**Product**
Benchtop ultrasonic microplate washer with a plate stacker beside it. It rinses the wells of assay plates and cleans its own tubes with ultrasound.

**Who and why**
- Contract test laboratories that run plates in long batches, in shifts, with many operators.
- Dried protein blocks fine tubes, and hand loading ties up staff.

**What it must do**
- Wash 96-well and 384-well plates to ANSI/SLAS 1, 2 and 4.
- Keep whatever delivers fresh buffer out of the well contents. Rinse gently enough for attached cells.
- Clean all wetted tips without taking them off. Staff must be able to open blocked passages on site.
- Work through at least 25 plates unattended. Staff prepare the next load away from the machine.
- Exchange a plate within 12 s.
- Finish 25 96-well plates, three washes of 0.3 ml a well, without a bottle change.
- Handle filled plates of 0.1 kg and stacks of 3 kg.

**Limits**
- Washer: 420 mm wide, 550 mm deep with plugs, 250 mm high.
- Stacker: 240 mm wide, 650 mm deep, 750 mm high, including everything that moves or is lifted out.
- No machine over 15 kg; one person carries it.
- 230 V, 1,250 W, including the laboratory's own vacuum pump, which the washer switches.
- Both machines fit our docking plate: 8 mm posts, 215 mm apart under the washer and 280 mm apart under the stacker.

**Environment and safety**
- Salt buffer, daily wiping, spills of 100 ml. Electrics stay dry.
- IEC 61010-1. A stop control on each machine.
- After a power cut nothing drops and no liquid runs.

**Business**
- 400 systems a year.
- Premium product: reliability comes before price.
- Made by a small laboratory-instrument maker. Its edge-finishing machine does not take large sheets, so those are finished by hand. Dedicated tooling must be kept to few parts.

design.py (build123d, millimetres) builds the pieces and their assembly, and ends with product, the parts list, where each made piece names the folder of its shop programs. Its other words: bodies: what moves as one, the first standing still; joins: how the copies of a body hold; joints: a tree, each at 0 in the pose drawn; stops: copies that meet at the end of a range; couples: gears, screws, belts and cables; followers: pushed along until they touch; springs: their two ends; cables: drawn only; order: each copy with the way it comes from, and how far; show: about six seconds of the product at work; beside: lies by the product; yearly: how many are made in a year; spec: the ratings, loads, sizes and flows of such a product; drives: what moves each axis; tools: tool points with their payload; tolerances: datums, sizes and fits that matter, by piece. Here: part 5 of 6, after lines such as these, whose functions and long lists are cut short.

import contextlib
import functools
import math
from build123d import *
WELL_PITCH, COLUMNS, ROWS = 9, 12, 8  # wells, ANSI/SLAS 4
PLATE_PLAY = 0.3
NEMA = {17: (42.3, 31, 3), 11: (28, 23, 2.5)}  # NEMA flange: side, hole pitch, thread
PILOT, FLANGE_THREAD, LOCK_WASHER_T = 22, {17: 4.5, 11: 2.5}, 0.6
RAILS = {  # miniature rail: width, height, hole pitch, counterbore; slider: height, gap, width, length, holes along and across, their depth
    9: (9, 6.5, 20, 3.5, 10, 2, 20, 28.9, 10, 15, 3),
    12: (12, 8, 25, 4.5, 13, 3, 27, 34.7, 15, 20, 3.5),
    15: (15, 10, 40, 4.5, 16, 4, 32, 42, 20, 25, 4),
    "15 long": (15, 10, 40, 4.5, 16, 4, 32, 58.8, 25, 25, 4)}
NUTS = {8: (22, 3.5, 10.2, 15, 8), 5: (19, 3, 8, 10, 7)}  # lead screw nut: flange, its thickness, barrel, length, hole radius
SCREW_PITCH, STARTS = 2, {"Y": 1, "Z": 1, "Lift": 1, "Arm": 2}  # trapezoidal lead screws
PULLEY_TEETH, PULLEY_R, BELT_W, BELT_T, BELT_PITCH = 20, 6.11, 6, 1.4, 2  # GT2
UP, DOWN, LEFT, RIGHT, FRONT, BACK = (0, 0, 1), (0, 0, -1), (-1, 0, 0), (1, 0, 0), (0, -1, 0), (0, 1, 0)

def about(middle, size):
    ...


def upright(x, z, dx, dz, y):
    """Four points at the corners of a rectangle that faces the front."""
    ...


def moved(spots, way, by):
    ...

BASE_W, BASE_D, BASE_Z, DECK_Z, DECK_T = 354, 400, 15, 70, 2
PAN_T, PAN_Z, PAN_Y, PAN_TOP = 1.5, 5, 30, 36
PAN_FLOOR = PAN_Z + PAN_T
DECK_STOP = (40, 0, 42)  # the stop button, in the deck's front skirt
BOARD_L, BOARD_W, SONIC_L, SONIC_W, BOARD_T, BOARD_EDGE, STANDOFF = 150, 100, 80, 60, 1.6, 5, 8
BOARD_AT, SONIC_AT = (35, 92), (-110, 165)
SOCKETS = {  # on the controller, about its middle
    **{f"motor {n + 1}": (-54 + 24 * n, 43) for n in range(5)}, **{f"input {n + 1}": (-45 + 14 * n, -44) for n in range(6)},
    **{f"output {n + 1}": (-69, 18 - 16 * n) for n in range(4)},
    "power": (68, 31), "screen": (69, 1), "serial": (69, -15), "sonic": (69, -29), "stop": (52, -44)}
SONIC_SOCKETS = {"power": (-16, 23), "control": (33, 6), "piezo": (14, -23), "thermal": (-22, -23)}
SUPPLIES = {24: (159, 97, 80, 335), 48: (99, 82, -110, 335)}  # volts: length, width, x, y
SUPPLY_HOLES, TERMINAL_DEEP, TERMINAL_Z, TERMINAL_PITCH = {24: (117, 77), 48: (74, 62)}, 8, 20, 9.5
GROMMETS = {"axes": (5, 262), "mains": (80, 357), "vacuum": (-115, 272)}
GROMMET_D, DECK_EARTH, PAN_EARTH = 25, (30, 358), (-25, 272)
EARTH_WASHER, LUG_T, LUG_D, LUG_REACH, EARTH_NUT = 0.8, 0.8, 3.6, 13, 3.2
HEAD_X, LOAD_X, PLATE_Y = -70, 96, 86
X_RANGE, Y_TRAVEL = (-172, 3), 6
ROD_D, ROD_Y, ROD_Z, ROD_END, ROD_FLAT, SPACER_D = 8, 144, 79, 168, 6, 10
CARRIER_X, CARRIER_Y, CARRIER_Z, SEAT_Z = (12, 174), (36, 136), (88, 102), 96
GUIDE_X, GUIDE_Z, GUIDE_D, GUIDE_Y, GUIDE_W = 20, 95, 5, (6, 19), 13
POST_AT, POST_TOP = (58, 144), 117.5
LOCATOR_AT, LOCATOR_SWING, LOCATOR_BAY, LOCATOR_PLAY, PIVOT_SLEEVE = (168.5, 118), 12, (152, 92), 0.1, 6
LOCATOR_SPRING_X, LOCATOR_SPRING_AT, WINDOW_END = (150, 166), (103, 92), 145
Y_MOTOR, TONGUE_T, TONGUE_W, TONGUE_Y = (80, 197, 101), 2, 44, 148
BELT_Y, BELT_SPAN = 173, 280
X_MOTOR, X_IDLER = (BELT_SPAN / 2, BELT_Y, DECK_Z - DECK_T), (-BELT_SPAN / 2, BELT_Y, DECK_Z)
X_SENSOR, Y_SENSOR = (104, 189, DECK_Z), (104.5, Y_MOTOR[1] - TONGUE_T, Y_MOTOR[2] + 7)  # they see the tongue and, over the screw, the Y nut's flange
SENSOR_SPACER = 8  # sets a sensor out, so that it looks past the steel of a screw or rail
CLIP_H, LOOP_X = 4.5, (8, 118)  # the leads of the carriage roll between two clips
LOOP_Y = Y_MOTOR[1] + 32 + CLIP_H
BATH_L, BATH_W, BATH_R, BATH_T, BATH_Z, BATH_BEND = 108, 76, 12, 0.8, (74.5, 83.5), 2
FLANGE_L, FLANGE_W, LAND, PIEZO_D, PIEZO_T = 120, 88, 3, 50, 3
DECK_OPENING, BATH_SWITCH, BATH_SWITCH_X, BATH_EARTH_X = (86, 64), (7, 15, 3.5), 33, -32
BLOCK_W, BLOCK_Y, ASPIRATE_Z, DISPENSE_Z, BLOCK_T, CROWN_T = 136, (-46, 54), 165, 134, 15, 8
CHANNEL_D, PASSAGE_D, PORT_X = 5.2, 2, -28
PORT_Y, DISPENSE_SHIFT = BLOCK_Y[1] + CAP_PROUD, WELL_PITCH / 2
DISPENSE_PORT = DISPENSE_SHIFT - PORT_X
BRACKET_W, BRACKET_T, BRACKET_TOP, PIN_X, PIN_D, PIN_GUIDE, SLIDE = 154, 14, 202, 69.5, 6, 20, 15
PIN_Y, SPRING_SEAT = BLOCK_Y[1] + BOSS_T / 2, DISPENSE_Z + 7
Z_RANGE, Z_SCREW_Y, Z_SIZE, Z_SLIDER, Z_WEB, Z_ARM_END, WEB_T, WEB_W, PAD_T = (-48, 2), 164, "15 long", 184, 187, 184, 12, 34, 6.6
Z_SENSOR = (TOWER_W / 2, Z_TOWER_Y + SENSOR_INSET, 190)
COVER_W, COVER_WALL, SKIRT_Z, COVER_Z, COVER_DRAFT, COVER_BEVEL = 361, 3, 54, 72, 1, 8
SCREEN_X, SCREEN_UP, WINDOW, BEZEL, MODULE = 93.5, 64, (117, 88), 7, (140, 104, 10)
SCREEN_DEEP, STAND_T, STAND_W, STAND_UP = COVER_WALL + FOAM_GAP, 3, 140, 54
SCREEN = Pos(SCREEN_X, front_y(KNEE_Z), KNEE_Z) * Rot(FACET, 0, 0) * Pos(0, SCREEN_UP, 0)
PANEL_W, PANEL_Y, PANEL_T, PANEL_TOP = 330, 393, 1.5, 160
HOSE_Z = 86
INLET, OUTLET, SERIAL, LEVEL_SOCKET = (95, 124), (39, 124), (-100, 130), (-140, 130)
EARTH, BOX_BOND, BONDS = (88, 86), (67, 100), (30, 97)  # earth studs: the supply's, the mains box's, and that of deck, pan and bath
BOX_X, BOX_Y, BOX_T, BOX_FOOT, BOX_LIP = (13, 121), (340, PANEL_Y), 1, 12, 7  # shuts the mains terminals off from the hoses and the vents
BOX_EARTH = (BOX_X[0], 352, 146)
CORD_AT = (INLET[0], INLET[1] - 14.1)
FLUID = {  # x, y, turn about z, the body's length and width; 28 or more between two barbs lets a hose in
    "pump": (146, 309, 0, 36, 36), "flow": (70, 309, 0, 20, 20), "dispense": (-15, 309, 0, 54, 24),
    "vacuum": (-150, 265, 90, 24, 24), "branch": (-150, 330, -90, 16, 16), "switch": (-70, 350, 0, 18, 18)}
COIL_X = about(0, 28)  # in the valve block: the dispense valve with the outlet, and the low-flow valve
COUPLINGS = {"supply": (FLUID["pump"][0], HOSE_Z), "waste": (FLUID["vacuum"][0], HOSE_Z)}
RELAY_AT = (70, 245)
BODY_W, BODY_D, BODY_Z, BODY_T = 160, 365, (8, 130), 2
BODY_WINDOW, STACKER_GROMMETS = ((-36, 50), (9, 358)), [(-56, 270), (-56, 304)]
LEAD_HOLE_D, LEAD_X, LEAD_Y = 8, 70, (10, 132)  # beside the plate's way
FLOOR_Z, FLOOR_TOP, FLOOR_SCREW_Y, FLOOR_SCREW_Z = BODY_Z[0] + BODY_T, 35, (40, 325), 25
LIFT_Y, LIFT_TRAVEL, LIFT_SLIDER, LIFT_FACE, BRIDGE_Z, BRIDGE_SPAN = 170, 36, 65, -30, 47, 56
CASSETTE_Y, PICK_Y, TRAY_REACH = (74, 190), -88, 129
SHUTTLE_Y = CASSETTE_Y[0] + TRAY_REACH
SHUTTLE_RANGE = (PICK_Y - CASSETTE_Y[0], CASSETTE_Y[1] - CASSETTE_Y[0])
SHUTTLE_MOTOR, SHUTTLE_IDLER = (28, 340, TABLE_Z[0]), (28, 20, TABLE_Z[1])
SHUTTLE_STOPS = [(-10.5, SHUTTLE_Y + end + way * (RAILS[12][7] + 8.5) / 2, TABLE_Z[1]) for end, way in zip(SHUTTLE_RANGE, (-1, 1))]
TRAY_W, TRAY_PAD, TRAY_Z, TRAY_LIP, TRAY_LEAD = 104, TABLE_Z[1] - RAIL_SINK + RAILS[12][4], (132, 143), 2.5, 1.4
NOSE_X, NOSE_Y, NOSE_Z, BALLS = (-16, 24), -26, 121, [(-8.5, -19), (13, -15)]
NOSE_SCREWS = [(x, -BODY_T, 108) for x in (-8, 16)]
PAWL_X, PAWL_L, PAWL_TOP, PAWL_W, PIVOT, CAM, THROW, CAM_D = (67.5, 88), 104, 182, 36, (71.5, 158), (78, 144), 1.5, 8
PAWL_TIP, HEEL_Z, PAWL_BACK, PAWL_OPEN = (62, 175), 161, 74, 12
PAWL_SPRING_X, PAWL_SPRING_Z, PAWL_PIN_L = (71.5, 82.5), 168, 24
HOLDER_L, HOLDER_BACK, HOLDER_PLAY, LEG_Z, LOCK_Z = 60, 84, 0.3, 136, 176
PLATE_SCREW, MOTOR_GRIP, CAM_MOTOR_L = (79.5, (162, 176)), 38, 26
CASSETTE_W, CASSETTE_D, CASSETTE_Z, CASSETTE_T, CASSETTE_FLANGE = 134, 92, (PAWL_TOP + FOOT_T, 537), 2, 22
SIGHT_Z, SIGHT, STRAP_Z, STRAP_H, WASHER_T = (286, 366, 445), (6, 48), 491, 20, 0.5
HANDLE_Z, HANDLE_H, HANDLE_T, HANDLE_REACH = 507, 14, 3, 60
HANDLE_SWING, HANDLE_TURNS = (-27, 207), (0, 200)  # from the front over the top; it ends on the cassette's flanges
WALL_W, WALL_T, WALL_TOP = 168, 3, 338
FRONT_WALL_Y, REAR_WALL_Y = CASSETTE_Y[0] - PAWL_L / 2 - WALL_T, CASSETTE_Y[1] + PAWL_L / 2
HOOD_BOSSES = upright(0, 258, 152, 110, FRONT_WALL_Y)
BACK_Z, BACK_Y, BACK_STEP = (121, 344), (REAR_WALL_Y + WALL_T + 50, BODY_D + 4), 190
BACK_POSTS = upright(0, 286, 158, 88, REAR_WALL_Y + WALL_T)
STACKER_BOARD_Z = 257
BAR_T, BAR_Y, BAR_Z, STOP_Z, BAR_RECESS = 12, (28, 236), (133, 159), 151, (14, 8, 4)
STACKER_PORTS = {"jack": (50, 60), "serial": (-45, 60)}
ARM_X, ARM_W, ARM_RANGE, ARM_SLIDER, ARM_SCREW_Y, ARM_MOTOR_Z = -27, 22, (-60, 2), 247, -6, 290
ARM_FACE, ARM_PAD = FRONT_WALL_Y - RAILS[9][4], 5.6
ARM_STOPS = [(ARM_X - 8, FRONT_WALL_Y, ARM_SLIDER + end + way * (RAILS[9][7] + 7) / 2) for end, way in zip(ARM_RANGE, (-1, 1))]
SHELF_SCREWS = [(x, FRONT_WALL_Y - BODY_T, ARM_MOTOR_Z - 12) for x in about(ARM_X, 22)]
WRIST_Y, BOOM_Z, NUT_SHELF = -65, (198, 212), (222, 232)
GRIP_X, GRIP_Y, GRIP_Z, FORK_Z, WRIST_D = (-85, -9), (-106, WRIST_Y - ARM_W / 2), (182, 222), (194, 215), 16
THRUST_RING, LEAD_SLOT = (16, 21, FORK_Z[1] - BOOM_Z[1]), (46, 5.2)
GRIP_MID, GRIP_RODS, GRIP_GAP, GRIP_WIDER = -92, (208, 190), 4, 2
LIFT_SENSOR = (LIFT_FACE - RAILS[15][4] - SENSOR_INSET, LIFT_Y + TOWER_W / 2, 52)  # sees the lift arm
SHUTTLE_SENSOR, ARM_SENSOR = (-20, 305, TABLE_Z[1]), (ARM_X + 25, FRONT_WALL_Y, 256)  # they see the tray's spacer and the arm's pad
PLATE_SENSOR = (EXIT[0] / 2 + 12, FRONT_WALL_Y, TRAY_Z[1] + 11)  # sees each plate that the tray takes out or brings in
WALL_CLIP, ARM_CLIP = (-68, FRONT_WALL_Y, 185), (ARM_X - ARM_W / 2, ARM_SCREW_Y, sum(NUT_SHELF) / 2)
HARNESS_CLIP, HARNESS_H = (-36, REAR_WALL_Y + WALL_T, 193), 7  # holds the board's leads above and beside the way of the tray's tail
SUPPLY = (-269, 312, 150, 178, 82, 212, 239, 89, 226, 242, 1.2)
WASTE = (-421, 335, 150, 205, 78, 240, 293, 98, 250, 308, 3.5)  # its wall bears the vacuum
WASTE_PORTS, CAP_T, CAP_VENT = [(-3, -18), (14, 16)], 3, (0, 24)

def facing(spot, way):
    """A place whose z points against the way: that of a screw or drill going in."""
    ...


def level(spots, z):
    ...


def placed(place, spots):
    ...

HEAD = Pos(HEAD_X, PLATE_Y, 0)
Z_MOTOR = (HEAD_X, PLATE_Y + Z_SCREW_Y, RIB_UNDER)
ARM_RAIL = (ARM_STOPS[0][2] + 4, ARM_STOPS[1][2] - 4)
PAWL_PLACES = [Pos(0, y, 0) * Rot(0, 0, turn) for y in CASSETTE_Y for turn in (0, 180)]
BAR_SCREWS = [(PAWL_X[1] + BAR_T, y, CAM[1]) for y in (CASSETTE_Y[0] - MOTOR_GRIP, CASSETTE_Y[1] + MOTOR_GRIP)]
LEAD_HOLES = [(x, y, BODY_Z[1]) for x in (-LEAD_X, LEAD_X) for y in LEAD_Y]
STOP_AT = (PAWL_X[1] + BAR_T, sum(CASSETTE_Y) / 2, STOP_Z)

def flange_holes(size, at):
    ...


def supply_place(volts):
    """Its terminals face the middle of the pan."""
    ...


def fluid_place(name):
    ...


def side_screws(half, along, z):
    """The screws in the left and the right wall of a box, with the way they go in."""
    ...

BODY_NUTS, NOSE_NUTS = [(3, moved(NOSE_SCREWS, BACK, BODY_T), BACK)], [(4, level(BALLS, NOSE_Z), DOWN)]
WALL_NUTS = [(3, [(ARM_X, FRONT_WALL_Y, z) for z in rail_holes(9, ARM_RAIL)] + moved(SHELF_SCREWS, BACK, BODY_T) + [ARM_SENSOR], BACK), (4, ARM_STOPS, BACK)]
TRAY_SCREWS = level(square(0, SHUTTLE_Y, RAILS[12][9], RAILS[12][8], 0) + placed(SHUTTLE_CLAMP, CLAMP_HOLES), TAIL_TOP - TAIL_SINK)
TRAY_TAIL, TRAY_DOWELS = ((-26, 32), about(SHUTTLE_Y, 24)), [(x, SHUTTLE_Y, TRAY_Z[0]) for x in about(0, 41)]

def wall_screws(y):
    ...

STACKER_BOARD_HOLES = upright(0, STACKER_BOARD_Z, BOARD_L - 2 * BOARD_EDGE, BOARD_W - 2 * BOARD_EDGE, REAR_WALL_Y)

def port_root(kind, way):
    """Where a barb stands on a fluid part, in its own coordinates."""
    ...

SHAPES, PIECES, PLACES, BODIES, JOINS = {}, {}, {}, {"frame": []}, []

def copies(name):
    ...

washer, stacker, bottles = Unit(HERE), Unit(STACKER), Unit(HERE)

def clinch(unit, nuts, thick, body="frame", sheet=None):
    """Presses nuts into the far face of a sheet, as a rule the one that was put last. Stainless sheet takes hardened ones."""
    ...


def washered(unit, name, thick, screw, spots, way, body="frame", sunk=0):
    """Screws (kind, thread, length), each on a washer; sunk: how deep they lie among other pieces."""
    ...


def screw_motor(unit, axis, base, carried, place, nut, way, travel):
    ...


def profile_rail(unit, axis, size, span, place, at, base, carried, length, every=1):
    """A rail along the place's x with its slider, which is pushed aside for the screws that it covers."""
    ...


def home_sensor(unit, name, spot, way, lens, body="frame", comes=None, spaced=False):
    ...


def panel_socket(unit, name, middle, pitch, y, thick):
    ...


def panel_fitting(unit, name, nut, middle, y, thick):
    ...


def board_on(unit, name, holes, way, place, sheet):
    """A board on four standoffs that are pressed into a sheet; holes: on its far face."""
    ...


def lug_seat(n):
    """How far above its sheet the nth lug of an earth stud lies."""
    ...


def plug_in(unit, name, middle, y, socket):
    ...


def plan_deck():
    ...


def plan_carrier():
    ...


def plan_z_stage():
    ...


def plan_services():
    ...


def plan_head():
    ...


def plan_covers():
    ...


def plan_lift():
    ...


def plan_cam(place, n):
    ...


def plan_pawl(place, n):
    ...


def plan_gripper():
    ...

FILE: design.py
def plan_stacker():
    put, screw, (under, shelf) = stacker.put, stacker.screw, NUT_SHELF
    plan_lift()
    with stacker.group("stacker top", UP, 140):
        put("Stacker body")
        clinch(stacker, BODY_NUTS, BODY_T)
        put("Small grommet", [Pos(p) for p in LEAD_HOLES], travel=10, join=("Stacker body-1", "snap"))
        for n, place in enumerate(PAWL_PLACES, 1):
            plan_cam(place, n)
        put("Grommet", [Pos(x, y, BODY_Z[1]) for x, y in STACKER_GROMMETS], travel=10, join=("Stacker body-1", "snap"))
        with stacker.group("switch bar", RIGHT, 30):
            put("Switch bar")
            put("Stop button", facing(STOP_AT, LEFT), way=RIGHT, travel=22)
            put("Button nut", facing(moved([STOP_AT], LEFT, 3)[0], RIGHT), way=LEFT, travel=20)
        screw("Button", 3, 12, moved(BAR_SCREWS, LEFT, BAR_RECESS[2]), LEFT)
        with stacker.group("nose", FRONT, 20):
            put("Nose")
            clinch(stacker, NOSE_NUTS, BODY_T)
            put("Ball unit", [Pos(x, y, NOSE_Z) for x, y in BALLS])
        screw("Button", 3, 6, NOSE_SCREWS, BACK, finish="blackened steel")
        panel_socket(stacker, "Serial port", STACKER_PORTS["serial"], 25, BODY_D, BODY_T)
        panel_fitting(stacker, "Jack", "Jack nut", STACKER_PORTS["jack"], BODY_D, BODY_T)
    for spots, way in side_screws(BODY_W / 2, FLOOR_SCREW_Y, FLOOR_SCREW_Z):
        screw("Button", 3, 6, spots, way, finish="blackened steel")
    with stacker.group("tray spacer"):
        put("Tray spacer", body="shuttle")
        put("Short dowel", [Pos(p) for p in moved(TRAY_DOWELS, DOWN, 6)], "shuttle", travel=8, join=("Tray spacer-1", "press"))
    put("Tray", body="shuttle", travel=80)
    screw("Button", 3, 12, TRAY_SCREWS, DOWN, "shuttle")
    with stacker.group("arm drive", FRONT):
        put("Front wall")
        clinch(stacker, WALL_NUTS, WALL_T)
        profile_rail(stacker, "Arm", 9, ARM_RAIL, Plane(origin=(ARM_X, FRONT_WALL_Y, 0), x_dir=UP, z_dir=FRONT).location, ARM_SLIDER, "frame", "arm", 8)
        screw("Cap", 4, 5, ARM_STOPS, BACK)
        home_sensor(stacker, "End sensor", ARM_SENSOR, FRONT, LEFT, spaced=True)
        put("End sensor", Plane(origin=PLATE_SENSOR, z_dir=FRONT, x_dir=RIGHT).location, way=FRONT, travel=15)
        washered(stacker, "Small lock washer", LOCK_WASHER_T, ("Button", 3, 6), moved([PLATE_SENSOR], FRONT, 3), BACK)
        put("Cable clip", Plane(origin=WALL_CLIP, x_dir=UP, z_dir=FRONT).location, way=FRONT, travel=5, join=("Front wall-1", "glue"))
        put("Motor shelf", way=FRONT)
        screw("Button", 3, 8, SHELF_SCREWS, BACK)
        put("Arm", body="arm", way=FRONT)
        motor = (ARM_X, ARM_SCREW_Y, ARM_MOTOR_Z)
        screw_motor(stacker, "Arm", "frame", "arm", Pos(motor) * Rot(180, 0, 0), Pos(ARM_X, ARM_SCREW_Y, shelf) * Rot(180, 0, 0), UP, 135)
        washered(stacker, "Spring washer", LOCK_WASHER_T, ("Cap", 2.5, 5), level(flange_holes(11, motor), ARM_MOTOR_Z - BODY_T), UP)
        screw("Cap", 3, 8, upright(ARM_X, ARM_SLIDER, RAILS[9][9], RAILS[9][8], ARM_FACE - ARM_PAD), BACK, "arm")
        screw("Button", 3, 14, [(x, ARM_SCREW_Y, under) for x in about(ARM_X, 2 * NUTS[5][4])], UP, "arm")
        put("Cable clip", Plane(origin=ARM_CLIP, x_dir=UP, z_dir=LEFT).location, "arm", LEFT, 5, ("Arm-1", "glue"))
    screw("Button", 4, 10, wall_screws(FRONT_WALL_Y), BACK)
    put("Front cover", way=FRONT, travel=110)
    put("Tapping screw", [facing(p, FRONT) for p in moved(HOOD_BOSSES, BACK, WALL_T)], way=BACK, travel=14)
    plan_gripper()
    with stacker.group("rear wall", BACK):
        put("Rear wall")
        board_on(stacker, "Controller", STACKER_BOARD_HOLES, BACK, Plane(origin=(0, REAR_WALL_Y + STANDOFF, STACKER_BOARD_Z), x_dir=LEFT, z_dir=BACK).location, "Rear wall-1")
        put("Harness clip", Plane(origin=HARNESS_CLIP, x_dir=RIGHT, z_dir=BACK).location, way=BACK, travel=5, join=("Rear wall-1", "glue"))
        put("Cover post", [facing(p, FRONT) for p in BACK_POSTS], way=BACK)
        screw("Button", 3, 8, moved(BACK_POSTS, FRONT, WALL_T), BACK, finish="blackened steel")
    screw("Button", 4, 10, wall_screws(REAR_WALL_Y + WALL_T), FRONT)
    put("Rear cover", way=BACK, travel=140)
    screw("Button", 3, 8, [(x, BACK_Y[0] + COVER_WALL, z) for x, _, z in BACK_POSTS], FRONT)
    plug_in(stacker, "Power plug", STACKER_PORTS["jack"], BODY_D, "Jack-1")


def plan_cassettes():
    """Each has its own two pawls, so that it is filled at the bench and carried full."""
    put = stacker.put
    for n, y in enumerate(CASSETTE_Y):
        ends = PAWL_PLACES[2 * n:2 * n + 2]
        with stacker.group(f"cassette {n + 1}", UP, 220):
            foot, = put("Cassette foot", Pos(0, y, PAWL_TOP))
            sides = put("Cassette side", ends, join=(foot, "weld"))
            for way in (FRONT, BACK):
                strap, = put("Strap", Plane(origin=(0, y + way[1] * CASSETTE_D / 2, STRAP_Z), x_dir=RIGHT, z_dir=way).location, way=way, travel=10)
                JOINS.extend([strap, side, "weld"] for side in sides)
            swung = Pos(0, y, HANDLE_Z) * Rot(-HANDLE_TURNS[n], 0, 0)
            put("Handle", swung, f"handle {n + 1}", tuple(-Plane(swung).y_dir))
            for side, wall in zip((1, -1), sides):
                pivot, out = facing((side * CASSETTE_W / 2, y, HANDLE_Z), (-side, 0, 0)), (side, 0, 0)
                put("Handle washer", pivot, travel=15)
                put("Handle stud", pivot * Pos(0, 0, -CASSETTE_T), way=(-side, 0, 0), travel=12, join=(wall, "press"))
                put("Lock nut", pivot * Pos(0, 0, WASHER_T + HANDLE_T), way=out, travel=10)
            for i, place in enumerate(ends, 2 * n + 1):
                plan_pawl(place, i)
        JOINS.extend([foot, f"Pawl block-{2 * n + i}", "rests"] for i in (1, 2))
        for place in ends:  # its tip enters the holder and locks the cassette down; four turns free it
            put("Thumb screw", place * facing((PAWL_X[1], 0, LOCK_Z), LEFT), way=tuple(Plane(place).x_dir), travel=12)


ELBOWS = {"Supply": [((0, 0), 0)], "Waste": list(zip(WASTE_PORTS, (175, -75)))}  # port, and the turn of its barb from +y


def plan_bottles():
    for name, sizes in (("Supply", SUPPLY), ("Waste", WASTE)):
        place, top = Pos(*sizes[:2], 0), sizes[9]
        bottles.put(f"{name} bottle", place)
        with bottles.group(f"{name.lower()} cap"):
            bottles.put(f"{name} cap", place)
            for port, turn in ELBOWS[name]:
                coupling, = bottles.put("Coupling", place * Pos(*port, top) * Rot(0, 0, 60))
                bottles.put("Coupling nut", place * facing((*port, top - CAP_T), UP), way=DOWN, travel=20)
                bottles.put("Elbow", place * Pos(*port, top) * Rot(0, 0, turn), join=(coupling, "press"))


for plan in (plan_deck, plan_carrier, plan_z_stage, plan_services, plan_head, plan_covers, plan_stacker, plan_cassettes, plan_bottles):
    plan()


# ======== Axes ========
JOINTS, STOPS, COUPLES, DRIVES, FOLLOWERS, SPRINGS = [], [], [], [], [], []
MM_A_TURN = PULLEY_TEETH * BELT_PITCH


def joint(unit, name, kind, on, moves, at, axis, span=None, stops=(), **more):
    JOINTS.append({"name": name, "type": kind, "on": on, "moves": moves, "at": unit.at(at), "axis": unit.way(axis), **({"range": list(span)} if span else {}), **more})
    STOPS.extend({"joint": name, "at": end, "between": between} for end, between in zip(span or (), stops))


def drive(name, by, rated, peak, speed):
    DRIVES.append({"joint": name, "by": by, "rated": rated, "peak": peak, "speed": speed})


def copy_at(unit, name, spot):
    """The copy of a piece that stands at a spot."""
    gaps = [(place.position - Vector(unit.at(spot))).length for place in PLACES[name]]
    return f"{name}-{gaps.index(min(gaps)) + 1}"


def screw_axis(unit, axis, on, at, way, rated, speed):
    low = axis.lower()
    joint(unit, f"{low} screw", "hinge", on, f"{low} screw", at, way)
    COUPLES.append({"follows": f"{low} screw", "drive": low, "ratio": -360 / (SCREW_PITCH * STARTS[axis]), "between": [f"{axis} lead screw-1", f"{axis} nut-1"], "unit": True})
    drive(low, [f"{axis} motor-1", f"{axis} lead screw-1"], rated, round(1.3 * rated), speed)


def belt_axis(unit, axis, n, on, motor, idler, sign, rated, speed):
    low = axis.lower()
    joint(unit, f"{low} pulley", "hinge", on, f"{low} pulley", motor, UP)
    joint(unit, f"{low} idler", "hinge", on, f"{low} idler", idler, UP)
    COUPLES.append({"follows": f"{low} pulley", "drive": low, "ratio": sign * 360 / MM_A_TURN, "between": [f"Pulley-{n}", f"Belt clamp-{n}"], "belt": f"{axis} belt-1"})
    COUPLES.append({"follows": f"{low} idler", "drive": f"{low} pulley", "between": [f"Idler pulley-{n}", f"Pulley-{n}"], "belt": f"{axis} belt-1"})
    drive(low, [f"{axis} motor-1", f"{axis} motor shaft-1"], rated, round(1.25 * rated), speed)


POST = copy_at(washer, "Cap screw M4x20", (*POST_AT, POST_TOP))
joint(washer, "x", "slide", "frame", "carriage", (LOAD_X, ROD_Y, ROD_Z), RIGHT, X_RANGE, [["Carriage-1", f"Rod spacer-{n}"] for n in (1, 2)])
belt_axis(washer, "X", 1, "frame", X_MOTOR, X_IDLER, -1, 26, 150)
joint(washer, "y", "slide", "carriage", "carrier", (GUIDE_X, PLATE_Y, GUIDE_Z), BACK, (-Y_TRAVEL, Y_TRAVEL), [["Y bush-1", "Stop sleeve-1"], ["Carrier-1", "Carriage-1"]])
screw_axis(washer, "Y", "carriage", Y_MOTOR, BACK, 30, 15)
SPRINGS.append({"copy": "Y spring-1", "from": ["carriage", [GUIDE_X, GUIDE_Y[1], GUIDE_Z]], "to": ["carrier", [GUIDE_X, CARRIER_Y[0], GUIDE_Z]]})
joint(washer, "locator", "hinge", "carrier", "locator", (*LOCATOR_AT, SEAT_Z), UP, (-LOCATOR_SWING - 2, LOCATOR_SWING))
STOPS.append({"joint": "locator", "at": LOCATOR_SWING, "between": ["Plate locator-1", "Carrier-1"]})
FOLLOWERS.append({"joint": "locator", "between": ["Plate locator-1", "Dowel-1"], "toward": 1})
SPRINGS.append({"copy": "Locator spring-1", **{end: [body, [x, *LOCATOR_SPRING_AT]] for end, body, x in zip(("from", "to"), ("carrier", "locator"), LOCATOR_SPRING_X)}})
joint(washer, "z", "slide", "frame", "head", (HEAD_X, PLATE_Y + Z_ARM_END + 8, Z_SLIDER), UP, Z_RANGE, 2 * [["Z slider-1", "Z tower-1"]])
screw_axis(washer, "Z", "frame", Z_MOTOR, UP, 150, 20)

joint(washer, "dispense slide", "slide", "head", "dispenser", (HEAD_X + PIN_X, PLATE_Y + PIN_Y, ASPIRATE_Z), UP, (0, SLIDE + 1), [["Slide pin-1", "Slide bush-1"], ["Dispense bracket-1", "Head bracket-1"]])
FOLLOWERS.append({"joint": "dispense slide", "between": ["Dispense bracket-1", POST], "toward": -1})
for n, x in enumerate(about(HEAD_X, 2 * PIN_X), 1):
    SPRINGS.append({"copy": f"Slide spring-{n}", "from": ["dispenser", [x, PLATE_Y + PIN_Y, SPRING_SEAT]], "to": ["head", [x, PLATE_Y + PIN_Y, ASPIRATE_Z]]})
joint(stacker, "lift", "slide", "frame", "table", (LIFT_FACE - 8, LIFT_Y, LIFT_SLIDER), UP, (0, LIFT_TRAVEL), 2 * [["Lift slider-1", "Lift tower-1"]])
screw_axis(stacker, "Lift", "frame", (0, LIFT_Y, BRIDGE_Z), UP, 100, 40)
joint(stacker, "shuttle", "slide", "table", "shuttle", (0, SHUTTLE_Y, TRAY_PAD - 6), BACK, SHUTTLE_RANGE, [["Shuttle slider-1", copy_at(stacker, "Cap screw M5x8", p)] for p in SHUTTLE_STOPS])
belt_axis(stacker, "Shuttle", 2, "table", SHUTTLE_MOTOR, SHUTTLE_IDLER, -1, 9, 400)
joint(stacker, "arm", "slide", "frame", "arm", (ARM_X, ARM_FACE + 5, ARM_SLIDER), UP, ARM_RANGE, [["Arm slider-1", copy_at(stacker, "Cap screw M4x5", p)] for p in ARM_STOPS])
screw_axis(stacker, "Arm", "frame", (ARM_X, ARM_SCREW_Y, ARM_MOTOR_Z), UP, 30, 80)
joint(stacker, "wrist", "hinge", "arm", "gripper", (ARM_X, WRIST_Y, BOOM_Z[1]), UP, (0, 90), 2 * [["Gripper-1", "Arm-1"]])  # it works only at its stops, where the motor takes up its gears' play
drive("wrist", ["Wrist motor-1", "Wrist motor shaft-1"], 0.1, 0.15, 120)  # a stepper has no reserve: its 0.15 N m at a crawl are the peak, and at speed it gives less
joint(stacker, "grip", "slide", "gripper", "finger", (GRIP_X[0], GRIP_MID, GRIP_RODS[0]), RIGHT, (-GRIP_WIDER, GRIP_GAP), [["Grip actuator rod-1", "Grip actuator-1"], ["Finger-2", "Gripper-1"]])
drive("grip", ["Grip actuator-1", "Grip actuator rod-1"], 15, 15, 15)
for n, place in enumerate(PAWL_PLACES, 1):
    ahead, (cam, pivot) = tuple(Plane(place).y_dir), placed(place, [(CAM[0], 0, CAM[1]), (PIVOT[0], 0, PIVOT[1])])
    joint(stacker, f"cam {n}", "hinge", "frame", f"cam {n}", cam, ahead)
    joint(stacker, f"pawl {n}", "hinge", "frame", f"pawl {n}", pivot, ahead, (0, PAWL_OPEN), [[f"Pawl-{n}", f"Pawl holder-{n}"]])
    drive(f"cam {n}", [f"Cam motor-{n}", f"Cam motor shaft-{n}"], 0.08, 0.2, 360)
    FOLLOWERS.append({"joint": f"pawl {n}", "between": [f"Pawl-{n}", f"Cam-{n}"], "toward": -1})
    SPRINGS.append({"copy": f"Pawl spring-{n}", **{end: [body, stacker.at(placed(place, [(x, 0, PAWL_SPRING_Z)])[0])] for end, body, x in zip(("from", "to"), (f"pawl {n}", "frame"), PAWL_SPRING_X)}})
for n, (y, turn) in enumerate(zip(CASSETTE_Y, HANDLE_TURNS), 1):  # the lock nuts set their friction
    joint(stacker, f"handle {n}", "hinge", "frame", f"handle {n}", (0, y, HANDLE_Z), LEFT, [end - turn for end in HANDLE_SWING], holds_by=[f"Handle washer-{2 * n}", f"Handle-{n}"])

# ======== Cables and hoses; inside the covers ========
# Mains, 100 to 240 V, 10 A: inlet with switch and fuse, to both supplies and, through the relay, to the vacuum pump's outlet.
#   Earth goes from the inlet to the outlet and, alone on its stud, to the rear panel; from there a wire each to mains box, deck, bath and pan, and from the pan to each supply.
#   Above the deck all of it lies in the mains box.
# Washer, 24 V 6.5 A from its supply to the controller, which makes 5 V 0.5 A for its logic and the sensors:
#   X, Y and Z motors (1.7, 0.67, 1.7 A) and the pump (1.5 A): sockets motor 1 to 4; each driver's peak is set to that current, 1.2 A rms at most
#   dispense, low flow and vacuum valves (0.25 A each) and the pump relay: outputs 1 to 4
#   X, Y and Z home sensors, flow sensor, vacuum switch and the waste level socket: inputs 1 to 6
#   touchscreen (0.25 A): socket screen; its stop key puts the drivers to sleep and opens the outputs, so that the valves shut
#   stop button: socket stop, wired like the stacker's
# Washer, 48 V 1.1 A from its supply to the sonic board, which drives the piezo disc while the controller's socket sonic enables it and the bath's thermal switch is shut.
# Stacker, 24 V 4 A from an outside adapter through the jack to its controller:
#   lift, shuttle and arm motors (1.3, 0.67, 0.67 A): motor 1 to 3; wrist motor and grip actuator (0.25 A) with their home switches: motor 4 and 5
#   cam motors (0.1 A) with their index switches: outputs 1 to 4; lift, shuttle and arm home sensors: inputs 1 to 3; plate sensor: input 4; inputs 5 and 6 are spare
#   stop button: socket stop, wired to the drivers' sleep pins and the outputs' gates; a serial lead between the two rear ports links the machines when they are docked
CABLES = []
WIRE, EARTH_WIRE, HOSE = "black rubber", "green plastic", "#e9e7d2 plastic"
PLUG_H = 8  # a plug's top above its board


def cable(unit, d, *corners, finish=WIRE, bend=3.3):
    """A cable along straight runs with round bends. A body's name among the corners holds for those that follow."""
    body, path = "frame", []
    for p in corners:
        body = p if isinstance(p, str) else body
        path += [] if isinstance(p, str) else [(body, Vector(p))]
    runs = [b - a for (_, a), (_, b) in zip(path, path[1:])]
    through = [(*path[0], runs[0])]
    for n, ((body, p), a, b) in enumerate(zip(path[1:], runs, runs[1:])):
        room = min(a.length * (0.49 if n else 0.98), b.length * (0.49 if n < len(runs) - 2 else 0.98))
        back = min(bend * d * math.tan(math.radians(a.get_angle(b) / 2)), room)
        through += [(body, p - a.normalized() * back, a), (body, p + b.normalized() * back, b)]
    through.append((*path[-1], runs[-1]))
    CABLES.append({"d": d, "finish": finish, "through": [[body, unit.at(p), unit.way(way.normalized())] for body, p, way in through]})


def hose(d, *spots):
    """A hose that hangs in a curve through spots, the first and last pair of which give its ends' directions."""
    spots = [Vector(p) for p in spots]
    ways = [spots[1] - spots[0], *[(b - p).normalized() + (p - a).normalized() for a, p, b in zip(spots[1:], spots[2:], spots[3:-1])], spots[-1] - spots[-2]]
    CABLES.append({"d": d, "finish": HOSE, "through": [["frame", washer.at(p), washer.way(way.normalized())] for p, way in zip([spots[0], *spots[2:-2], spots[-1]], ways)]})


def socket(name, z, middle=BOARD_AT, sockets=SOCKETS):
    """The way from a height down into a socket of one of the washer's boards."""
    x, y = middle[0] + sockets[name][0], middle[1] + sockets[name][1]
    return (x, y, z), (x, y, PAN_Z + STANDOFF + BOARD_T + PLUG_H)


def grommet(name, turn, start, end):
    """The way through a grommet of the deck, at a place round its middle."""
    x, y = GROMMETS[name]
    x, y = x + 6.5 * math.cos(math.radians(turn)), y + 6.5 * math.sin(math.radians(turn))
    return (x, y, start), (x, y, end)


def port(name, way, out=0):
    """A spot on the line of a fluid part's barb, at its root or further out."""
    place = fluid_place(name)
    own = tuple(round(v) for v in (Rot(0, 0, -FLUID[name][2]) * Pos(way)).position)
    return moved(placed(place, [port_root(name, own)]), way, 2 + out)[0]


def slack(z, out=0):
    """The service loop of a lead between deck and pan: a hairpin beside the X motor."""
    return (100, 226 + out, z), (158 + out, 226 + out, z), (158 + out, 202 - out, z), (106, 202 - out, z)


def terminal(volts, n, out):
    """The level way from a distance into a terminal of a supply: 0 is live, 1 neutral, 2 earth, and the output follows."""
    length, width = SUPPLIES[volts][:2]
    return placed(supply_place(volts), [(length / 2 - TERMINAL_DEEP + far, 3 - width / 2 + (n + 0.5) * TERMINAL_PITCH, TERMINAL_Z) for far in (out, 0)])


def lug(stud, way, n, along, out):
    """The way from a distance into the nth lug of an earth stud, which stands at a spot of a sheet's inner face."""
    eye = moved([stud], way, lug_seat(n) + LUG_D / 2)
    return [moved(eye, along, LUG_REACH + far)[0] for far in (out, 0)]


def wire_mains():
    lead, earth = functools.partial(cable, washer), functools.partial(cable, washer, 2.5, finish=EARTH_WIRE)
    (inlet_x, inlet_z), (outlet_x, outlet_z), (relay_x, relay_y), relay_top = INLET, OUTLET, RELAY_AT, PAN_FLOOR + 23
    inlet, outlet = PANEL_Y - 24, PANEL_Y - 22
    lead(4.5, (inlet_x - 7, inlet, inlet_z + 8), *grommet("mains", 320, inlet_z + 8, 52), (160, 353, 52), (160, 315, 52), (20, 315, 52), (-16, 325, 48), *terminal(24, 1, 24))
    lead(4.5, *terminal(24, 0, 47)[::-1], *terminal(48, 1, 30))
    lead(2.5, (inlet_x - 12, inlet, inlet_z - 12), *grommet("mains", 250, inlet_z - 12, 58), (150, 345, 58), (150, 300, 58), (relay_x + 13, relay_y + 24, 58), (relay_x + 13, relay_y + 24, relay_top))
    lead(2.5, (relay_x - 13, relay_y + 24, relay_top), (relay_x - 13, relay_y + 24, 46), (155, 305, 46), (155, 362, 46), *grommet("mains", 180, 46, outlet_z), (outlet_x + 6, 357, outlet_z), (outlet_x + 6, outlet, outlet_z))
    for z, finish in ((outlet_z - 7, WIRE), (outlet_z + 7, EARTH_WIRE)):  # neutral and earth of the outlet
        lead(2.5, (inlet_x + 6, inlet, z), (inlet_x + 6, 345, z), (outlet_x - 6, 345, z), (outlet_x - 6, outlet, z), finish=finish)
    main, box, bonds = [functools.partial(lug, (x, PANEL_Y - PANEL_T, z), FRONT) for x, z in (EARTH, BOX_BOND, BONDS)]
    pan, loop = functools.partial(lug, (*PAN_EARTH, PAN_FLOOR), UP), PANEL_TOP - 6
    earth((inlet_x + 10, inlet, inlet_z - 18), (inlet_x + 10, 355, inlet_z - 18), (114, 355, EARTH[1]), *main(0, RIGHT, 13))
    start = box(0, UP, 0)[0]  # the loop under its lid lets the box lift off
    earth(start, (*start[:2], loop), (112, 380, loop), (112, 350, loop), (50, 350, loop), (45, 380, 148), *lug(moved([BOX_EARTH], RIGHT, BOX_T)[0], RIGHT, 0, BACK, 15))
    earth(*bonds(0, RIGHT, 17)[::-1], *lug((*DECK_EARTH, DECK_Z), UP, 0, RIGHT, 14))
    earth(*bonds(1, RIGHT, 14)[::-1], (57, 364, 100), *grommet("mains", 100, 100, 41), (165, 368, 41), (165, 295, 41), (10, 280, 41), *pan(0, RIGHT, 20))
    x, y = HEAD_X + BATH_EARTH_X, PLATE_Y  # the wire ends on the bath; its spot-welded tab is not drawn
    earth(*bonds(2, RIGHT, 10)[::-1], (53, 358, 94), *grommet("mains", 30, 92, 44), (86, 380, 44), (40, 388, 43), (-166, 388, 43), (-166, 45, 56), (x, 45, 56), (x, y, 56), (x, y, BATH_Z[0] - BATH_T))
    earth(*pan(1, BACK, 14)[::-1], *terminal(24, 2, 33))
    earth(*pan(2, BACK, 30)[::-1], (-43, 321, 19), *terminal(48, 2, 15))


def wire_washer():
    lead, sonic = functools.partial(cable, washer), functools.partial(socket, middle=SONIC_AT, sockets=SONIC_SOCKETS)
    (relay_x, relay_y), under = RELAY_AT, BATH_Z[0] - BATH_T
    lead(4, *terminal(24, 5, 17)[::-1], (-9, 290, 36), (20, 262, 44), *socket("power", 42))
    lead(3, *terminal(48, 4, 18)[::-1], (-50, 284, 41), (-105, 284, 42), *sonic("power", 42))
    lead(2, *socket("sonic", 38)[::-1], *sonic("control", 42))
    lead(3, (HEAD_X, PLATE_Y, under - PIEZO_T), (HEAD_X, PLATE_Y, 42), (-110, 50, 42), (-155, 50, 42), (-155, 110, 42), *sonic("piezo", 42))
    x = HEAD_X + BATH_SWITCH_X
    lead(3, (x, PLATE_Y, under - BATH_SWITCH[2]), (x, PLATE_Y, 38), (-60, 42, 38), (-160, 42, 38), (-160, 115, 38), *sonic("thermal", 38))
    lead(3, (relay_x - 13, relay_y - 24, PAN_FLOOR + 23), (relay_x - 13, relay_y - 24, 40), *socket("output 4", 40))
    x, y, z = DECK_STOP  # the way round by the right lets the pan hang below the deck
    lead(2, (x, y + 19, z), (x, y + 28, z), (150, y + 28, z), (150, 48, z), *socket("stop", z))
    side = NEMA[17][0] / 2
    lead(3.5, (X_MOTOR[0] - side, BELT_Y, 60), (-25, BELT_Y, 60), (-25, 205, 60), (60, 205, 60), (60, 155, 54), *socket("motor 1", 50))
    lead(3.5, (HEAD_X + side, Z_MOTOR[1], 36), (-15, Z_MOTOR[1], 36), *slack(36, 4), *socket("motor 3", 36))
    x, y, z = Y_MOTOR
    (clip, apex), low, (eye_x, eye_y, eye_z) = LOOP_X, DECK_Z + CLIP_H, (Y_SENSOR[0] - 8, Y_SENSOR[1] - SENSOR_SPACER - 4, Y_SENSOR[2] + 3.5)
    for d, run, start, out, turn, plug, below in ((3, LOOP_Y - 1.3, [(x - 14, y + 13, z), (x - 26, y + 13, z)], 27, 170, "motor 2", 56),
                                                  (2, LOOP_Y + 1.7, [(eye_x, eye_y, eye_z), (eye_x, eye_y, z + 22), (x - 24, LOOP_Y + 1.7, z + 22)], 22, 210, "input 2", 60)):
        lead(d, "carriage", *start, (start[-1][0], run, z), "frame", (apex, run, z), (apex, run, low), (clip - out, run, low), (clip - out, 256, low), (clip - out, 256, 98),
             *grommet("axes", turn, 98, below), *slack(below), *socket(plug, below))
    x, y, z = X_SENSOR[0] - 8, X_SENSOR[1] + 3.5, DECK_Z + 3
    lead(2, (x, y, z), (x, 210, z), (apex + 15, 215, z), (apex + 15, 252, z), (30, 252, z), (26, 252, 92), *grommet("axes", 290, 92, 58), *slack(58, 4), *socket("input 1", 58))
    x, y, z = placed(HEAD, [Z_SENSOR])[0]
    lead(2, (x + 7, y - 8, z), (x + 25, y - 8, z), *grommet("axes", 250, z, 54), *slack(54, 4), *socket("input 3", 54))
    rear, behind = placed(SCREEN, [(-28, 10, -SCREEN_DEEP - MODULE[2] - out) for out in (0, 26)])
    lead(3.5, rear, behind, *grommet("axes", 330, 140, 48), *slack(48, 4), *socket("screen", 48))
    for name, dx, plug, top, turn, high, z in (("pump", 0, "motor 4", 94, 10, 178, 52), ("flow", 0, "input 4", 24, 50, 140, 46),
                                               ("dispense", COIL_X[0], "output 1", 58, 130, 142, 43), ("dispense", COIL_X[1], "output 2", 58, 90, 142, 49)):
        x, y = FLUID[name][0] + dx, FLUID[name][1]
        lead(3 if name == "pump" else 2.5, (x, y, DECK_Z + top), (x, y, high), *[(18, 290, high)] * (x > 18), *grommet("axes", turn, high, z), *slack(z), *socket(plug, z))
    starts = {"output 3": [(*FLUID["vacuum"][:2], DECK_Z + 58), (*FLUID["vacuum"][:2], 142)], "input 5": [(*FLUID["switch"][:2], DECK_Z + 24), (*FLUID["switch"][:2], 110), (-108, 335, 110)],
              "serial": [(SERIAL[0], y, SERIAL[1]) for y in (PANEL_Y - 10, 350)], "input 6": [(LEVEL_SOCKET[0], y, LEVEL_SOCKET[1]) for y in (PANEL_Y - 15, 350)]}
    for n, (plug, start) in enumerate(starts.items()):  # these pass under the rib
        z, hole = 33 + 3 * n, grommet("vacuum", (200, 20, 290, 110)[n], start[-1][2], 33 + 3 * n)
        lead(2.5, *start, *hole, (hole[1][0], 218, z), (40, 218, z), *slack(z, 1 - 2 * (n % 2)), *socket(plug, z + 8))


def plumb_washer():
    pipe, inside = functools.partial(cable, washer, 9, finish=HOSE, bend=3.05), PANEL_Y - 10
    pipe((FLUID["pump"][0], inside, HOSE_Z), port("pump", BACK))
    for a, b, way in (("pump", "flow", LEFT), ("flow", "dispense", LEFT), ("vacuum", "branch", BACK)):
        pipe(port(a, way), port(b, tuple(-Vector(way))))
    pipe(port("branch", RIGHT), port("branch", RIGHT, 19), port("switch", LEFT, 19), port("switch", LEFT))
    pipe(port("branch", BACK), (FLUID["vacuum"][0], inside, HOSE_Z))
    for valve, body, x, z, reach in (("dispense", "dispenser", DISPENSE_PORT, DISPENSE_Z, 45), ("vacuum", "head", PORT_X, ASPIRATE_Z, 32)):
        barb_at = (HEAD_X + x, PLATE_Y + PORT_Y + 20, z + BLOCK_T / 2)
        bend_at = port(valve, FRONT, reach)
        pipe(port(valve, FRONT), bend_at, body, (barb_at[0], bend_at[1], barb_at[2]), barb_at)


def bottle_barb(name, n):
    sizes, (spot, turn) = {"Supply": SUPPLY, "Waste": WASTE}[name], ELBOWS[name][n]
    return placed(Pos(*sizes[:2], sizes[9]) * Pos(*spot, 34) * Rot(0, 0, turn), [(0, 10, 0), (0, 30, 0)])


def rear_barb(name):
    x, z = COUPLINGS[name]
    return (x - 30, PANEL_Y + 34, z), (x - 10, PANEL_Y + 34, z)


def connect_outside():
    hose(13, *bottle_barb("Waste", 0), (-432, 262, 280), (-460, 245, 190), (-497, 240, 103), (-545, 190, 20), (-600, 195, 7), (-632, 270, 20), (-622, 380, 85), (-511, 425, 139), (-330, 440, 110), *rear_barb("waste"))
    hose(13, *bottle_barb("Waste", 1), (-318, 385, 275), (-285, 430, 150), (-270, 490, 30), (-265, 540, 6.5), (-265, 560, 6.5))  # to the vacuum pump
    hose(11, *bottle_barb("Supply", 0), (-262, 405, 215), (-215, 455, 90), (-100, 470, 20), (30, 440, 60), *rear_barb("supply"))
    cable(bottles, 8, (*SUPPLY[:2], SUPPLY[9] - 10), (*SUPPLY[:2], 8), finish=HOSE)  # the dip tube
    x, z = CORD_AT
    cable(washer, 7, (x, PANEL_Y + 53, z), (x, 480, z), (x, 500, 3.5), (x, 560, 3.5))
    jack_x, jack_z = STACKER_PORTS["jack"]
    cable(stacker, 4, (jack_x, BODY_D + 26, jack_z), (jack_x, BODY_D + 50, jack_z), (jack_x + 15, BODY_D + 80, 2), (jack_x + 70, BODY_D + 140, 2))


def wire_stacker():
    lead, top, middle = functools.partial(cable, stacker), BODY_Z[1], sum(CASSETTE_Y) / 2

    def down(plug, hole, turn, z):
        """From a socket of the board down through a grommet, to a height inside the body. A lead that starts over the tray's way goes through the harness clip."""
        (u, v), (x, y), (clip_x, wall, clip_z) = SOCKETS[plug], STACKER_GROMMETS[hole], HARNESS_CLIP
        cos, sin, spread = math.cos(math.radians(turn)), math.sin(math.radians(turn)), (4.3, 1.6)[hole]
        x, y, clip_y, clip_z = x + 6 * cos, y + 6 * sin, wall + HARNESS_H + spread * sin, clip_z + spread * cos
        start, out = REAR_WALL_Y + STANDOFF + BOARD_T + PLUG_H, 272 + turn / 30
        over = [(clip_x + 20, out, clip_z), (clip_x + 20, clip_y, clip_z), (x, clip_y, clip_z)] if -u > clip_x else [(-u, out, 176)]
        return (-u, start, STACKER_BOARD_Z + v), (-u, out, STACKER_BOARD_Z + v), *over, (x, y, 158), (x, y, z)

    (jack_x, jack_z), (serial_x, serial_z), side = STACKER_PORTS["jack"], STACKER_PORTS["serial"], NEMA[11][0] / 2
    lead(3.5, *down("power", 1, 0, 36), (jack_x, 315, 36), (jack_x, 315, jack_z), (jack_x, BODY_D - 13, jack_z))
    lead(2.5, *down("serial", 1, 45, serial_z), (serial_x, 330, serial_z), (serial_x, BODY_D - 10, serial_z))
    lead(3, *down("motor 1", 1, 90, 24), (40, 260, 24), (45, LIFT_Y, 24), (NEMA[17][0] / 2, LIFT_Y, 24))
    lead(3, *down("motor 2", 1, 135, 46), (-10, 300, 46), "table", (-10, SHUTTLE_MOTOR[1], 72), (SHUTTLE_MOTOR[0] - side, SHUTTLE_MOTOR[1], 72))
    x, y, z = LIFT_SENSOR
    lead(2, *down("input 1", 1, 180, z), (x + 8, 240, z), (x + 8, y + 7, z))
    x, y, z = SHUTTLE_SENSOR
    lead(2, *down("input 2", 1, 225, 70), (-32, 335, 70), "table", (-32, y + 8, 90), (-32, y + 8, z + 4), (x - 3.5, y + 8, z + 4))
    for n, (side, end) in enumerate(((1, -1), (-1, -1), (1, 1), (-1, 1))):
        x, y, z = side * (LEAD_X + 0.8), middle + 1.3 * end, 102 - 3 * n
        lead(2.5, *down(f"output {n + 1}", 0, 30 * n, z), (x, 250, z), (x, y, z), (x, y, CAM[1]), (side * CAM[0], CASSETTE_Y[end > 0] - end * (PAWL_W / 2 + 1 + CAM_MOTOR_L), CAM[1]))
    x, y, z = STOP_AT
    lead(2, *down("stop", 1, 290, 90), (LEAD_X - 1.5, 255, 90), (LEAD_X - 1.5, y, 90), (LEAD_X - 1.5, y, z), (x - 19, y, z))
    x, y = -LEAD_X, LEAD_Y[0] - 1.6
    lead(2.5, *down("motor 3", 0, 130, 86), (x, 230, 86), (x, y, 86), (x, y, 296), (-55, ARM_SCREW_Y, 314), (ARM_X - NEMA[11][0] / 2, ARM_SCREW_Y, 314))
    x, y, z = ARM_SENSOR
    y -= SENSOR_SPACER + 2.5
    lead(2, *down("input 3", 0, 170, 83), (LEAD_X, 245, 83), (LEAD_X, y, 83), (LEAD_X, y, z + 16), (x - 8, y, z + 16), (x - 8, y, z + 3.5))
    x, y, z = PLATE_SENSOR
    lead(2, *down("input 4", 0, 320, 74), (LEAD_X + 1, 235, 74), (LEAD_X + 1, LEAD_Y[0] + 1.4, 74), (LEAD_X + 1, LEAD_Y[0] + 1.4, 138), (x - 7, y - 4, 144), (x - 7, y - 4, z - 3.5))
    # The two leads of the arm arch from the wall's clip to the arm's: 130 long, of which the lowest arm needs 70. A bow beside the wrist lets the gripper turn.
    (wall_x, wall_y, wall_z), (arm_x, arm_y, _), exit_x = moved([WALL_CLIP], FRONT, CLIP_H + 0.1)[0], moved([ARM_CLIP], LEFT, CLIP_H + 0.1)[0], GRIP_X[0] + LEAD_SLOT[0] - 2
    wrist = [(arm_x, -30, 201), (ARM_X, -34, 177), (ARM_X, WRIST_Y + WRIST_D / 2, 177)]
    grip = [(arm_x, -46, 205), (-66, -46, 205), "gripper", (-66, -65, GRIP_RODS[0]), (exit_x, -65, GRIP_RODS[0]), (exit_x, GRIP_MID + 10, GRIP_RODS[0])]
    for plug, turn, z, side, end in (("motor 4", 220, 80, 1.4, wrist), ("motor 5", 280, 77, -1.4, grip)):
        x, y = side - LEAD_X, LEAD_Y[0] + 0.8
        lead(2.5, *down(plug, 0, turn, z), (x, 225, z), (x, y, z), (x, y, wall_z - 35), (wall_x + side, wall_y, wall_z - 12), "arm",
             (wall_x + side, wall_y, 266), (arm_x, arm_y + side, 266), (arm_x, arm_y + side, end[0][2]), *end)


for wire in (wire_mains, wire_washer, plumb_washer, connect_outside, wire_stacker):
    wire()

WASH_X, WASH_Y = HEAD_X - LOAD_X + PLATE_PLAY, PLATE_PLAY  # the locator holds the plate in the nest's front left corner
LANDING, BARB_END = POST_TOP - DISPENSE_Z, PLATE_Y + PORT_Y + 29
QUARTER = WELL_PITCH / 4  # from a tube's place over 96 wells to each of its four over 384
SHOW = [
    {"move": {"x": WASH_X - QUARTER, "y": WASH_Y - QUARTER, "lift": LIFT_TRAVEL - 0.5, "wrist": 90, "grip": -GRIP_WIDER}, "seconds": 0.9},
    {"move": {"z": LANDING - 6, "cam 1": 180, "cam 2": 180}, "seconds": 0.6},
    {"move": {"z": LANDING + 6, "lift": LIFT_TRAVEL - 14.5}, "seconds": 0.3},
    {"move": {"x": WASH_X + QUARTER, "y": WASH_Y + QUARTER, "cam 1": 360, "cam 2": 360}, "seconds": 0.25},
    {"move": {"z": LANDING - 6, "lift": 0}, "seconds": 0.6},
    {"move": {"z": 0, "shuttle": SHUTTLE_RANGE[0]}, "seconds": 0.6},
    {"move": {"x": 0, "y": 0, "arm": -11}, "seconds": 0.55},
    {"move": {"grip": 2, "shuttle": SHUTTLE_RANGE[0] + 2}, "seconds": 0.15},
    {"move": {"z": Z_RANGE[0] / 2, "arm": 0}, "seconds": 0.6},
    {"move": {"z": Z_RANGE[0], "shuttle": 0, "wrist": 0}, "seconds": 0.6},
    {"move": {"z": 0, "arm": ARM_RANGE[0] + 2}, "seconds": 1.45},
    {"move": {"grip": -GRIP_WIDER}, "seconds": 0.15},
    {"move": {"arm": 0}, "seconds": 1.45},
    {"move": {"grip": 0}, "seconds": 0.1}]

if __name__ == "__main__":
    assembly = Compound(children=[
        *copies("Deck"),  # Deck
        *copies("Deck rib"),  # Deck rib
        *copies("Clinch nut M4"),  # Clinch nut M4
        *copies("Clinch nut M3"),  # Clinch nut M3
        *copies("Blind standoff"),  # Blind standoff
        *copies("Front strip"),  # Front strip
        *copies("Middle strip"),  # Middle strip
        *copies("Grommet"),  # Grommet
        *copies("Z dam"),  # Z dam
        *copies("X dam"),  # X dam
        *copies("Drain tube"),  # Drain tube
        *copies("Button screw M4x12"),  # Button screw M4x12
        *copies("Lock washer"),  # Lock washer
        *copies("Nut M4"),  # Nut M4
        *copies("Earth lug"),  # Earth lug
        *copies("Bath seat"),  # Bath seat
        *copies("Bath gasket"),  # Bath gasket
        *copies("Bath"),  # Bath
        *copies("Piezo disc"),  # Piezo disc
        *copies("Thermal switch"),  # Thermal switch
        *copies("Trough frame"),  # Trough frame
        *copies("Black button screw M3x10"),  # Black button screw M3x10
        *copies("Datum post"),  # Datum post
        *copies("Black button screw M3x12"),  # Black button screw M3x12
        *copies("Pin bar"),  # Pin bar
        *copies("Dowel"),  # Dowel
        *copies("Button screw M3x10"),  # Button screw M3x10
        *copies("Top sensor"),  # Top sensor
        *copies("Button screw M3x8"),  # Button screw M3x8
        *copies("X motor"),  # X motor
        *copies("X motor shaft"),  # X motor shaft
        *copies("Button screw M3x6"),  # Button screw M3x6
        *copies("Pulley"),  # Pulley
        *copies("Set screw M3x5"),  # Set screw M3x5
        *copies("Idler sleeve"),  # Idler sleeve
        *copies("Idler pulley"),  # Idler pulley
        *copies("Button screw M4x16"),  # Button screw M4x16
        *copies("X belt"),  # X belt
        *copies("Belt clamp"),  # Belt clamp
        *copies("Set screw M3x4"),  # Set screw M3x4
        *copies("Rod spacer"),  # Rod spacer
        *copies("Carriage"),  # Carriage
        *copies("X bush"),  # X bush
        *copies("Cap screw M4x12"),  # Cap screw M4x12
        *copies("X rod"),  # X rod
        *copies("Cap screw M4x16"),  # Cap screw M4x16
        *copies("Tongue"),  # Tongue
        *copies("Hardened clinch nut M3"),  # Hardened clinch nut M3
        *copies("Hardened clinch nut M5"),  # Hardened clinch nut M5
        *copies("Rear glide"),  # Rear glide
        *copies("Thin nut"),  # Thin nut
        *copies("Y motor"),  # Y motor
        *copies("Y lead screw"),  # Y lead screw
        *copies("Y nut"),  # Y nut
        *copies("Spring washer"),  # Spring washer
        *copies("Cap screw M2.5x5"),  # Cap screw M2.5x5
        *copies("Sensor spacer"),  # Sensor spacer
        *copies("End sensor"),  # End sensor
        *copies("Button screw M3x16"),  # Button screw M3x16
        *copies("Cable clip"),  # Cable clip
        *copies("Pusher"),  # Pusher
        *copies("Button screw M3x5"),  # Button screw M3x5
        *copies("Y rod"),  # Y rod
        *copies("Carrier"),  # Carrier
        *copies("Y bush"),  # Y bush
        *copies("Foot block"),  # Foot block
        *copies("Button screw M3x20"),  # Button screw M3x20
        *copies("Glide"),  # Glide
        *copies("Cap screw M4x20"),  # Cap screw M4x20
        *copies("Locator spring"),  # Locator spring
        *copies("Plate locator"),  # Plate locator
        *copies("Pivot sleeve"),  # Pivot sleeve
        *copies("Black button screw M4x12"),  # Black button screw M4x12
        *copies("Stop sleeve"),  # Stop sleeve
        *copies("Y spring"),  # Y spring
        *copies("Guide block"),  # Guide block
        *copies("Z tower"),  # Z tower
        *copies("Z rail"),  # Z rail
        *copies("Z slider"),  # Z slider
        *copies("Cap screw M3x12"),  # Cap screw M3x12
        *copies("Cap screw M5x12"),  # Cap screw M5x12
        *copies("Z arm"),  # Z arm
        *copies("Cap screw M3x10"),  # Cap screw M3x10
        *copies("Z motor"),  # Z motor
        *copies("Z lead screw"),  # Z lead screw
        *copies("Z nut"),  # Z nut
        *copies("Small lock washer"),  # Small lock washer
        *copies("Cap screw M3x16"),  # Cap screw M3x16
        *copies("Dispense pump"),  # Dispense pump
        *copies("Flow sensor"),  # Flow sensor
        *copies("Valve block"),  # Valve block
        *copies("Solenoid valve"),  # Solenoid valve
        *copies("Hose tee"),  # Hose tee
        *copies("Vacuum switch"),  # Vacuum switch
        *copies("Rear panel"),  # Rear panel
        *copies("Pump outlet"),  # Pump outlet
        *copies("Nut M3"),  # Nut M3
        *copies("Mains inlet"),  # Mains inlet
        *copies("Serial port"),  # Serial port
        *copies("Cap screw M3x5"),  # Cap screw M3x5
        *copies("Coupling"),  # Coupling
        *copies("Coupling nut"),  # Coupling nut
        *copies("Level socket"),  # Level socket
        *copies("Socket nut"),  # Socket nut
        *copies("Button screw M4x6"),  # Button screw M4x6
        *copies("Mains box"),  # Mains box
        *copies("Screen stand"),  # Screen stand
        *copies("Touchscreen"),  # Touchscreen
        *copies("Screen gasket"),  # Screen gasket
        *copies("Button screw M4x8"),  # Button screw M4x8
        *copies("Pan"),  # Pan
        *copies("Standoff"),  # Standoff
        *copies("Controller"),  # Controller
        *copies("Sonic board"),  # Sonic board
        *copies("Supply 24 V"),  # Supply 24 V
        *copies("Button screw M3x4"),  # Button screw M3x4
        *copies("Supply 48 V"),  # Supply 48 V
        *copies("Pump relay"),  # Pump relay
        *copies("Pan foot"),  # Pan foot
        *copies("Front foot"),  # Front foot
        *copies("Black button screw M3x6"),  # Black button screw M3x6
        *copies("Aspirate block"),  # Aspirate block
        *copies("Aspirate tube"),  # Aspirate tube
        *copies("Header cap"),  # Header cap
        *copies("End seal"),  # End seal
        *copies("End strip"),  # End strip
        *copies("Knurled screw"),  # Knurled screw
        *copies("Head bracket"),  # Head bracket
        *copies("Head barb"),  # Head barb
        *copies("Slide bush"),  # Slide bush
        *copies("Dispense block"),  # Dispense block
        *copies("Dispense tube"),  # Dispense tube
        *copies("Dispense bracket"),  # Dispense bracket
        *copies("Slide spring"),  # Slide spring
        *copies("Slide pin"),  # Slide pin
        *copies("Set screw M3x8"),  # Set screw M3x8
        *copies("Washer M5"),  # Washer M5
        *copies("Cap screw M5x16"),  # Cap screw M5x16
        *copies("Cover"),  # Cover
        *copies("Bumper"),  # Bumper
        *copies("Stylus clip"),  # Stylus clip
        *copies("Stylus"),  # Stylus
        *copies("Black button screw M4x8"),  # Black button screw M4x8
        *copies("Shield"),  # Shield
        *copies("Thumb screw"),  # Thumb screw
        *copies("Elbow"),  # Elbow
        *copies("Cord plug"),  # Cord plug
        *copies("Stacker floor"),  # Stacker floor
        *copies("Stacker foot"),  # Stacker foot
        *copies("Motor bridge"),  # Motor bridge
        *copies("Lift collar"),  # Lift collar
        *copies("Lift motor"),  # Lift motor
        *copies("Lift lead screw"),  # Lift lead screw
        *copies("Lift nut"),  # Lift nut
        *copies("Lift tower"),  # Lift tower
        *copies("Lift rail"),  # Lift rail
        *copies("Lift slider"),  # Lift slider
        *copies("Lift arm"),  # Lift arm
        *copies("Cap screw M5x10"),  # Cap screw M5x10
        *copies("Table"),  # Table
        *copies("Shuttle motor"),  # Shuttle motor
        *copies("Shuttle motor shaft"),  # Shuttle motor shaft
        *copies("Cap screw M2.5x10"),  # Cap screw M2.5x10
        *copies("Idler spacer"),  # Idler spacer
        *copies("Button screw M4x20"),  # Button screw M4x20
        *copies("Shuttle belt"),  # Shuttle belt

        *copies("Shuttle rail"),  # Shuttle rail
        *copies("Shuttle slider"),  # Shuttle slider
        *copies("Cap screw M5x8"),  # Cap screw M5x8
        *copies("Stacker body"),  # Stacker body
        *copies("Small grommet"),  # Small grommet
        *copies("Pawl block"),  # Pawl block
        *copies("Cam motor"),  # Cam motor
        *copies("Cam motor shaft"),  # Cam motor shaft
        *copies("Cam"),  # Cam
        *copies("Set screw M2.5x4"),  # Set screw M2.5x4
        *copies("Set screw M3x3"),  # Set screw M3x3
        *copies("Switch bar"),  # Switch bar
        *copies("Stop button"),  # Stop button
        *copies("Button nut"),  # Button nut
        *copies("Nose"),  # Nose
        *copies("Ball unit"),  # Ball unit
        *copies("Jack"),  # Jack
        *copies("Jack nut"),  # Jack nut
        *copies("Tray spacer"),  # Tray spacer
        *copies("Short dowel"),  # Short dowel
        *copies("Tray"),  # Tray
        *copies("Button screw M3x12"),  # Button screw M3x12
        *copies("Front wall"),  # Front wall
        *copies("Arm rail"),  # Arm rail
        *copies("Arm slider"),  # Arm slider
        *copies("Cap screw M3x8"),  # Cap screw M3x8
        *copies("Cap screw M4x5"),  # Cap screw M4x5
        *copies("Motor shelf"),  # Motor shelf
        *copies("Arm"),  # Arm
        *copies("Arm motor"),  # Arm motor
        *copies("Arm lead screw"),  # Arm lead screw
        *copies("Arm nut"),  # Arm nut
        *copies("Button screw M3x14"),  # Button screw M3x14
        *copies("Button screw M4x10"),  # Button screw M4x10
        *copies("Front cover"),  # Front cover
        *copies("Tapping screw"),  # Tapping screw
        *copies("Thrust ring"),  # Thrust ring
        *copies("Gripper"),  # Gripper
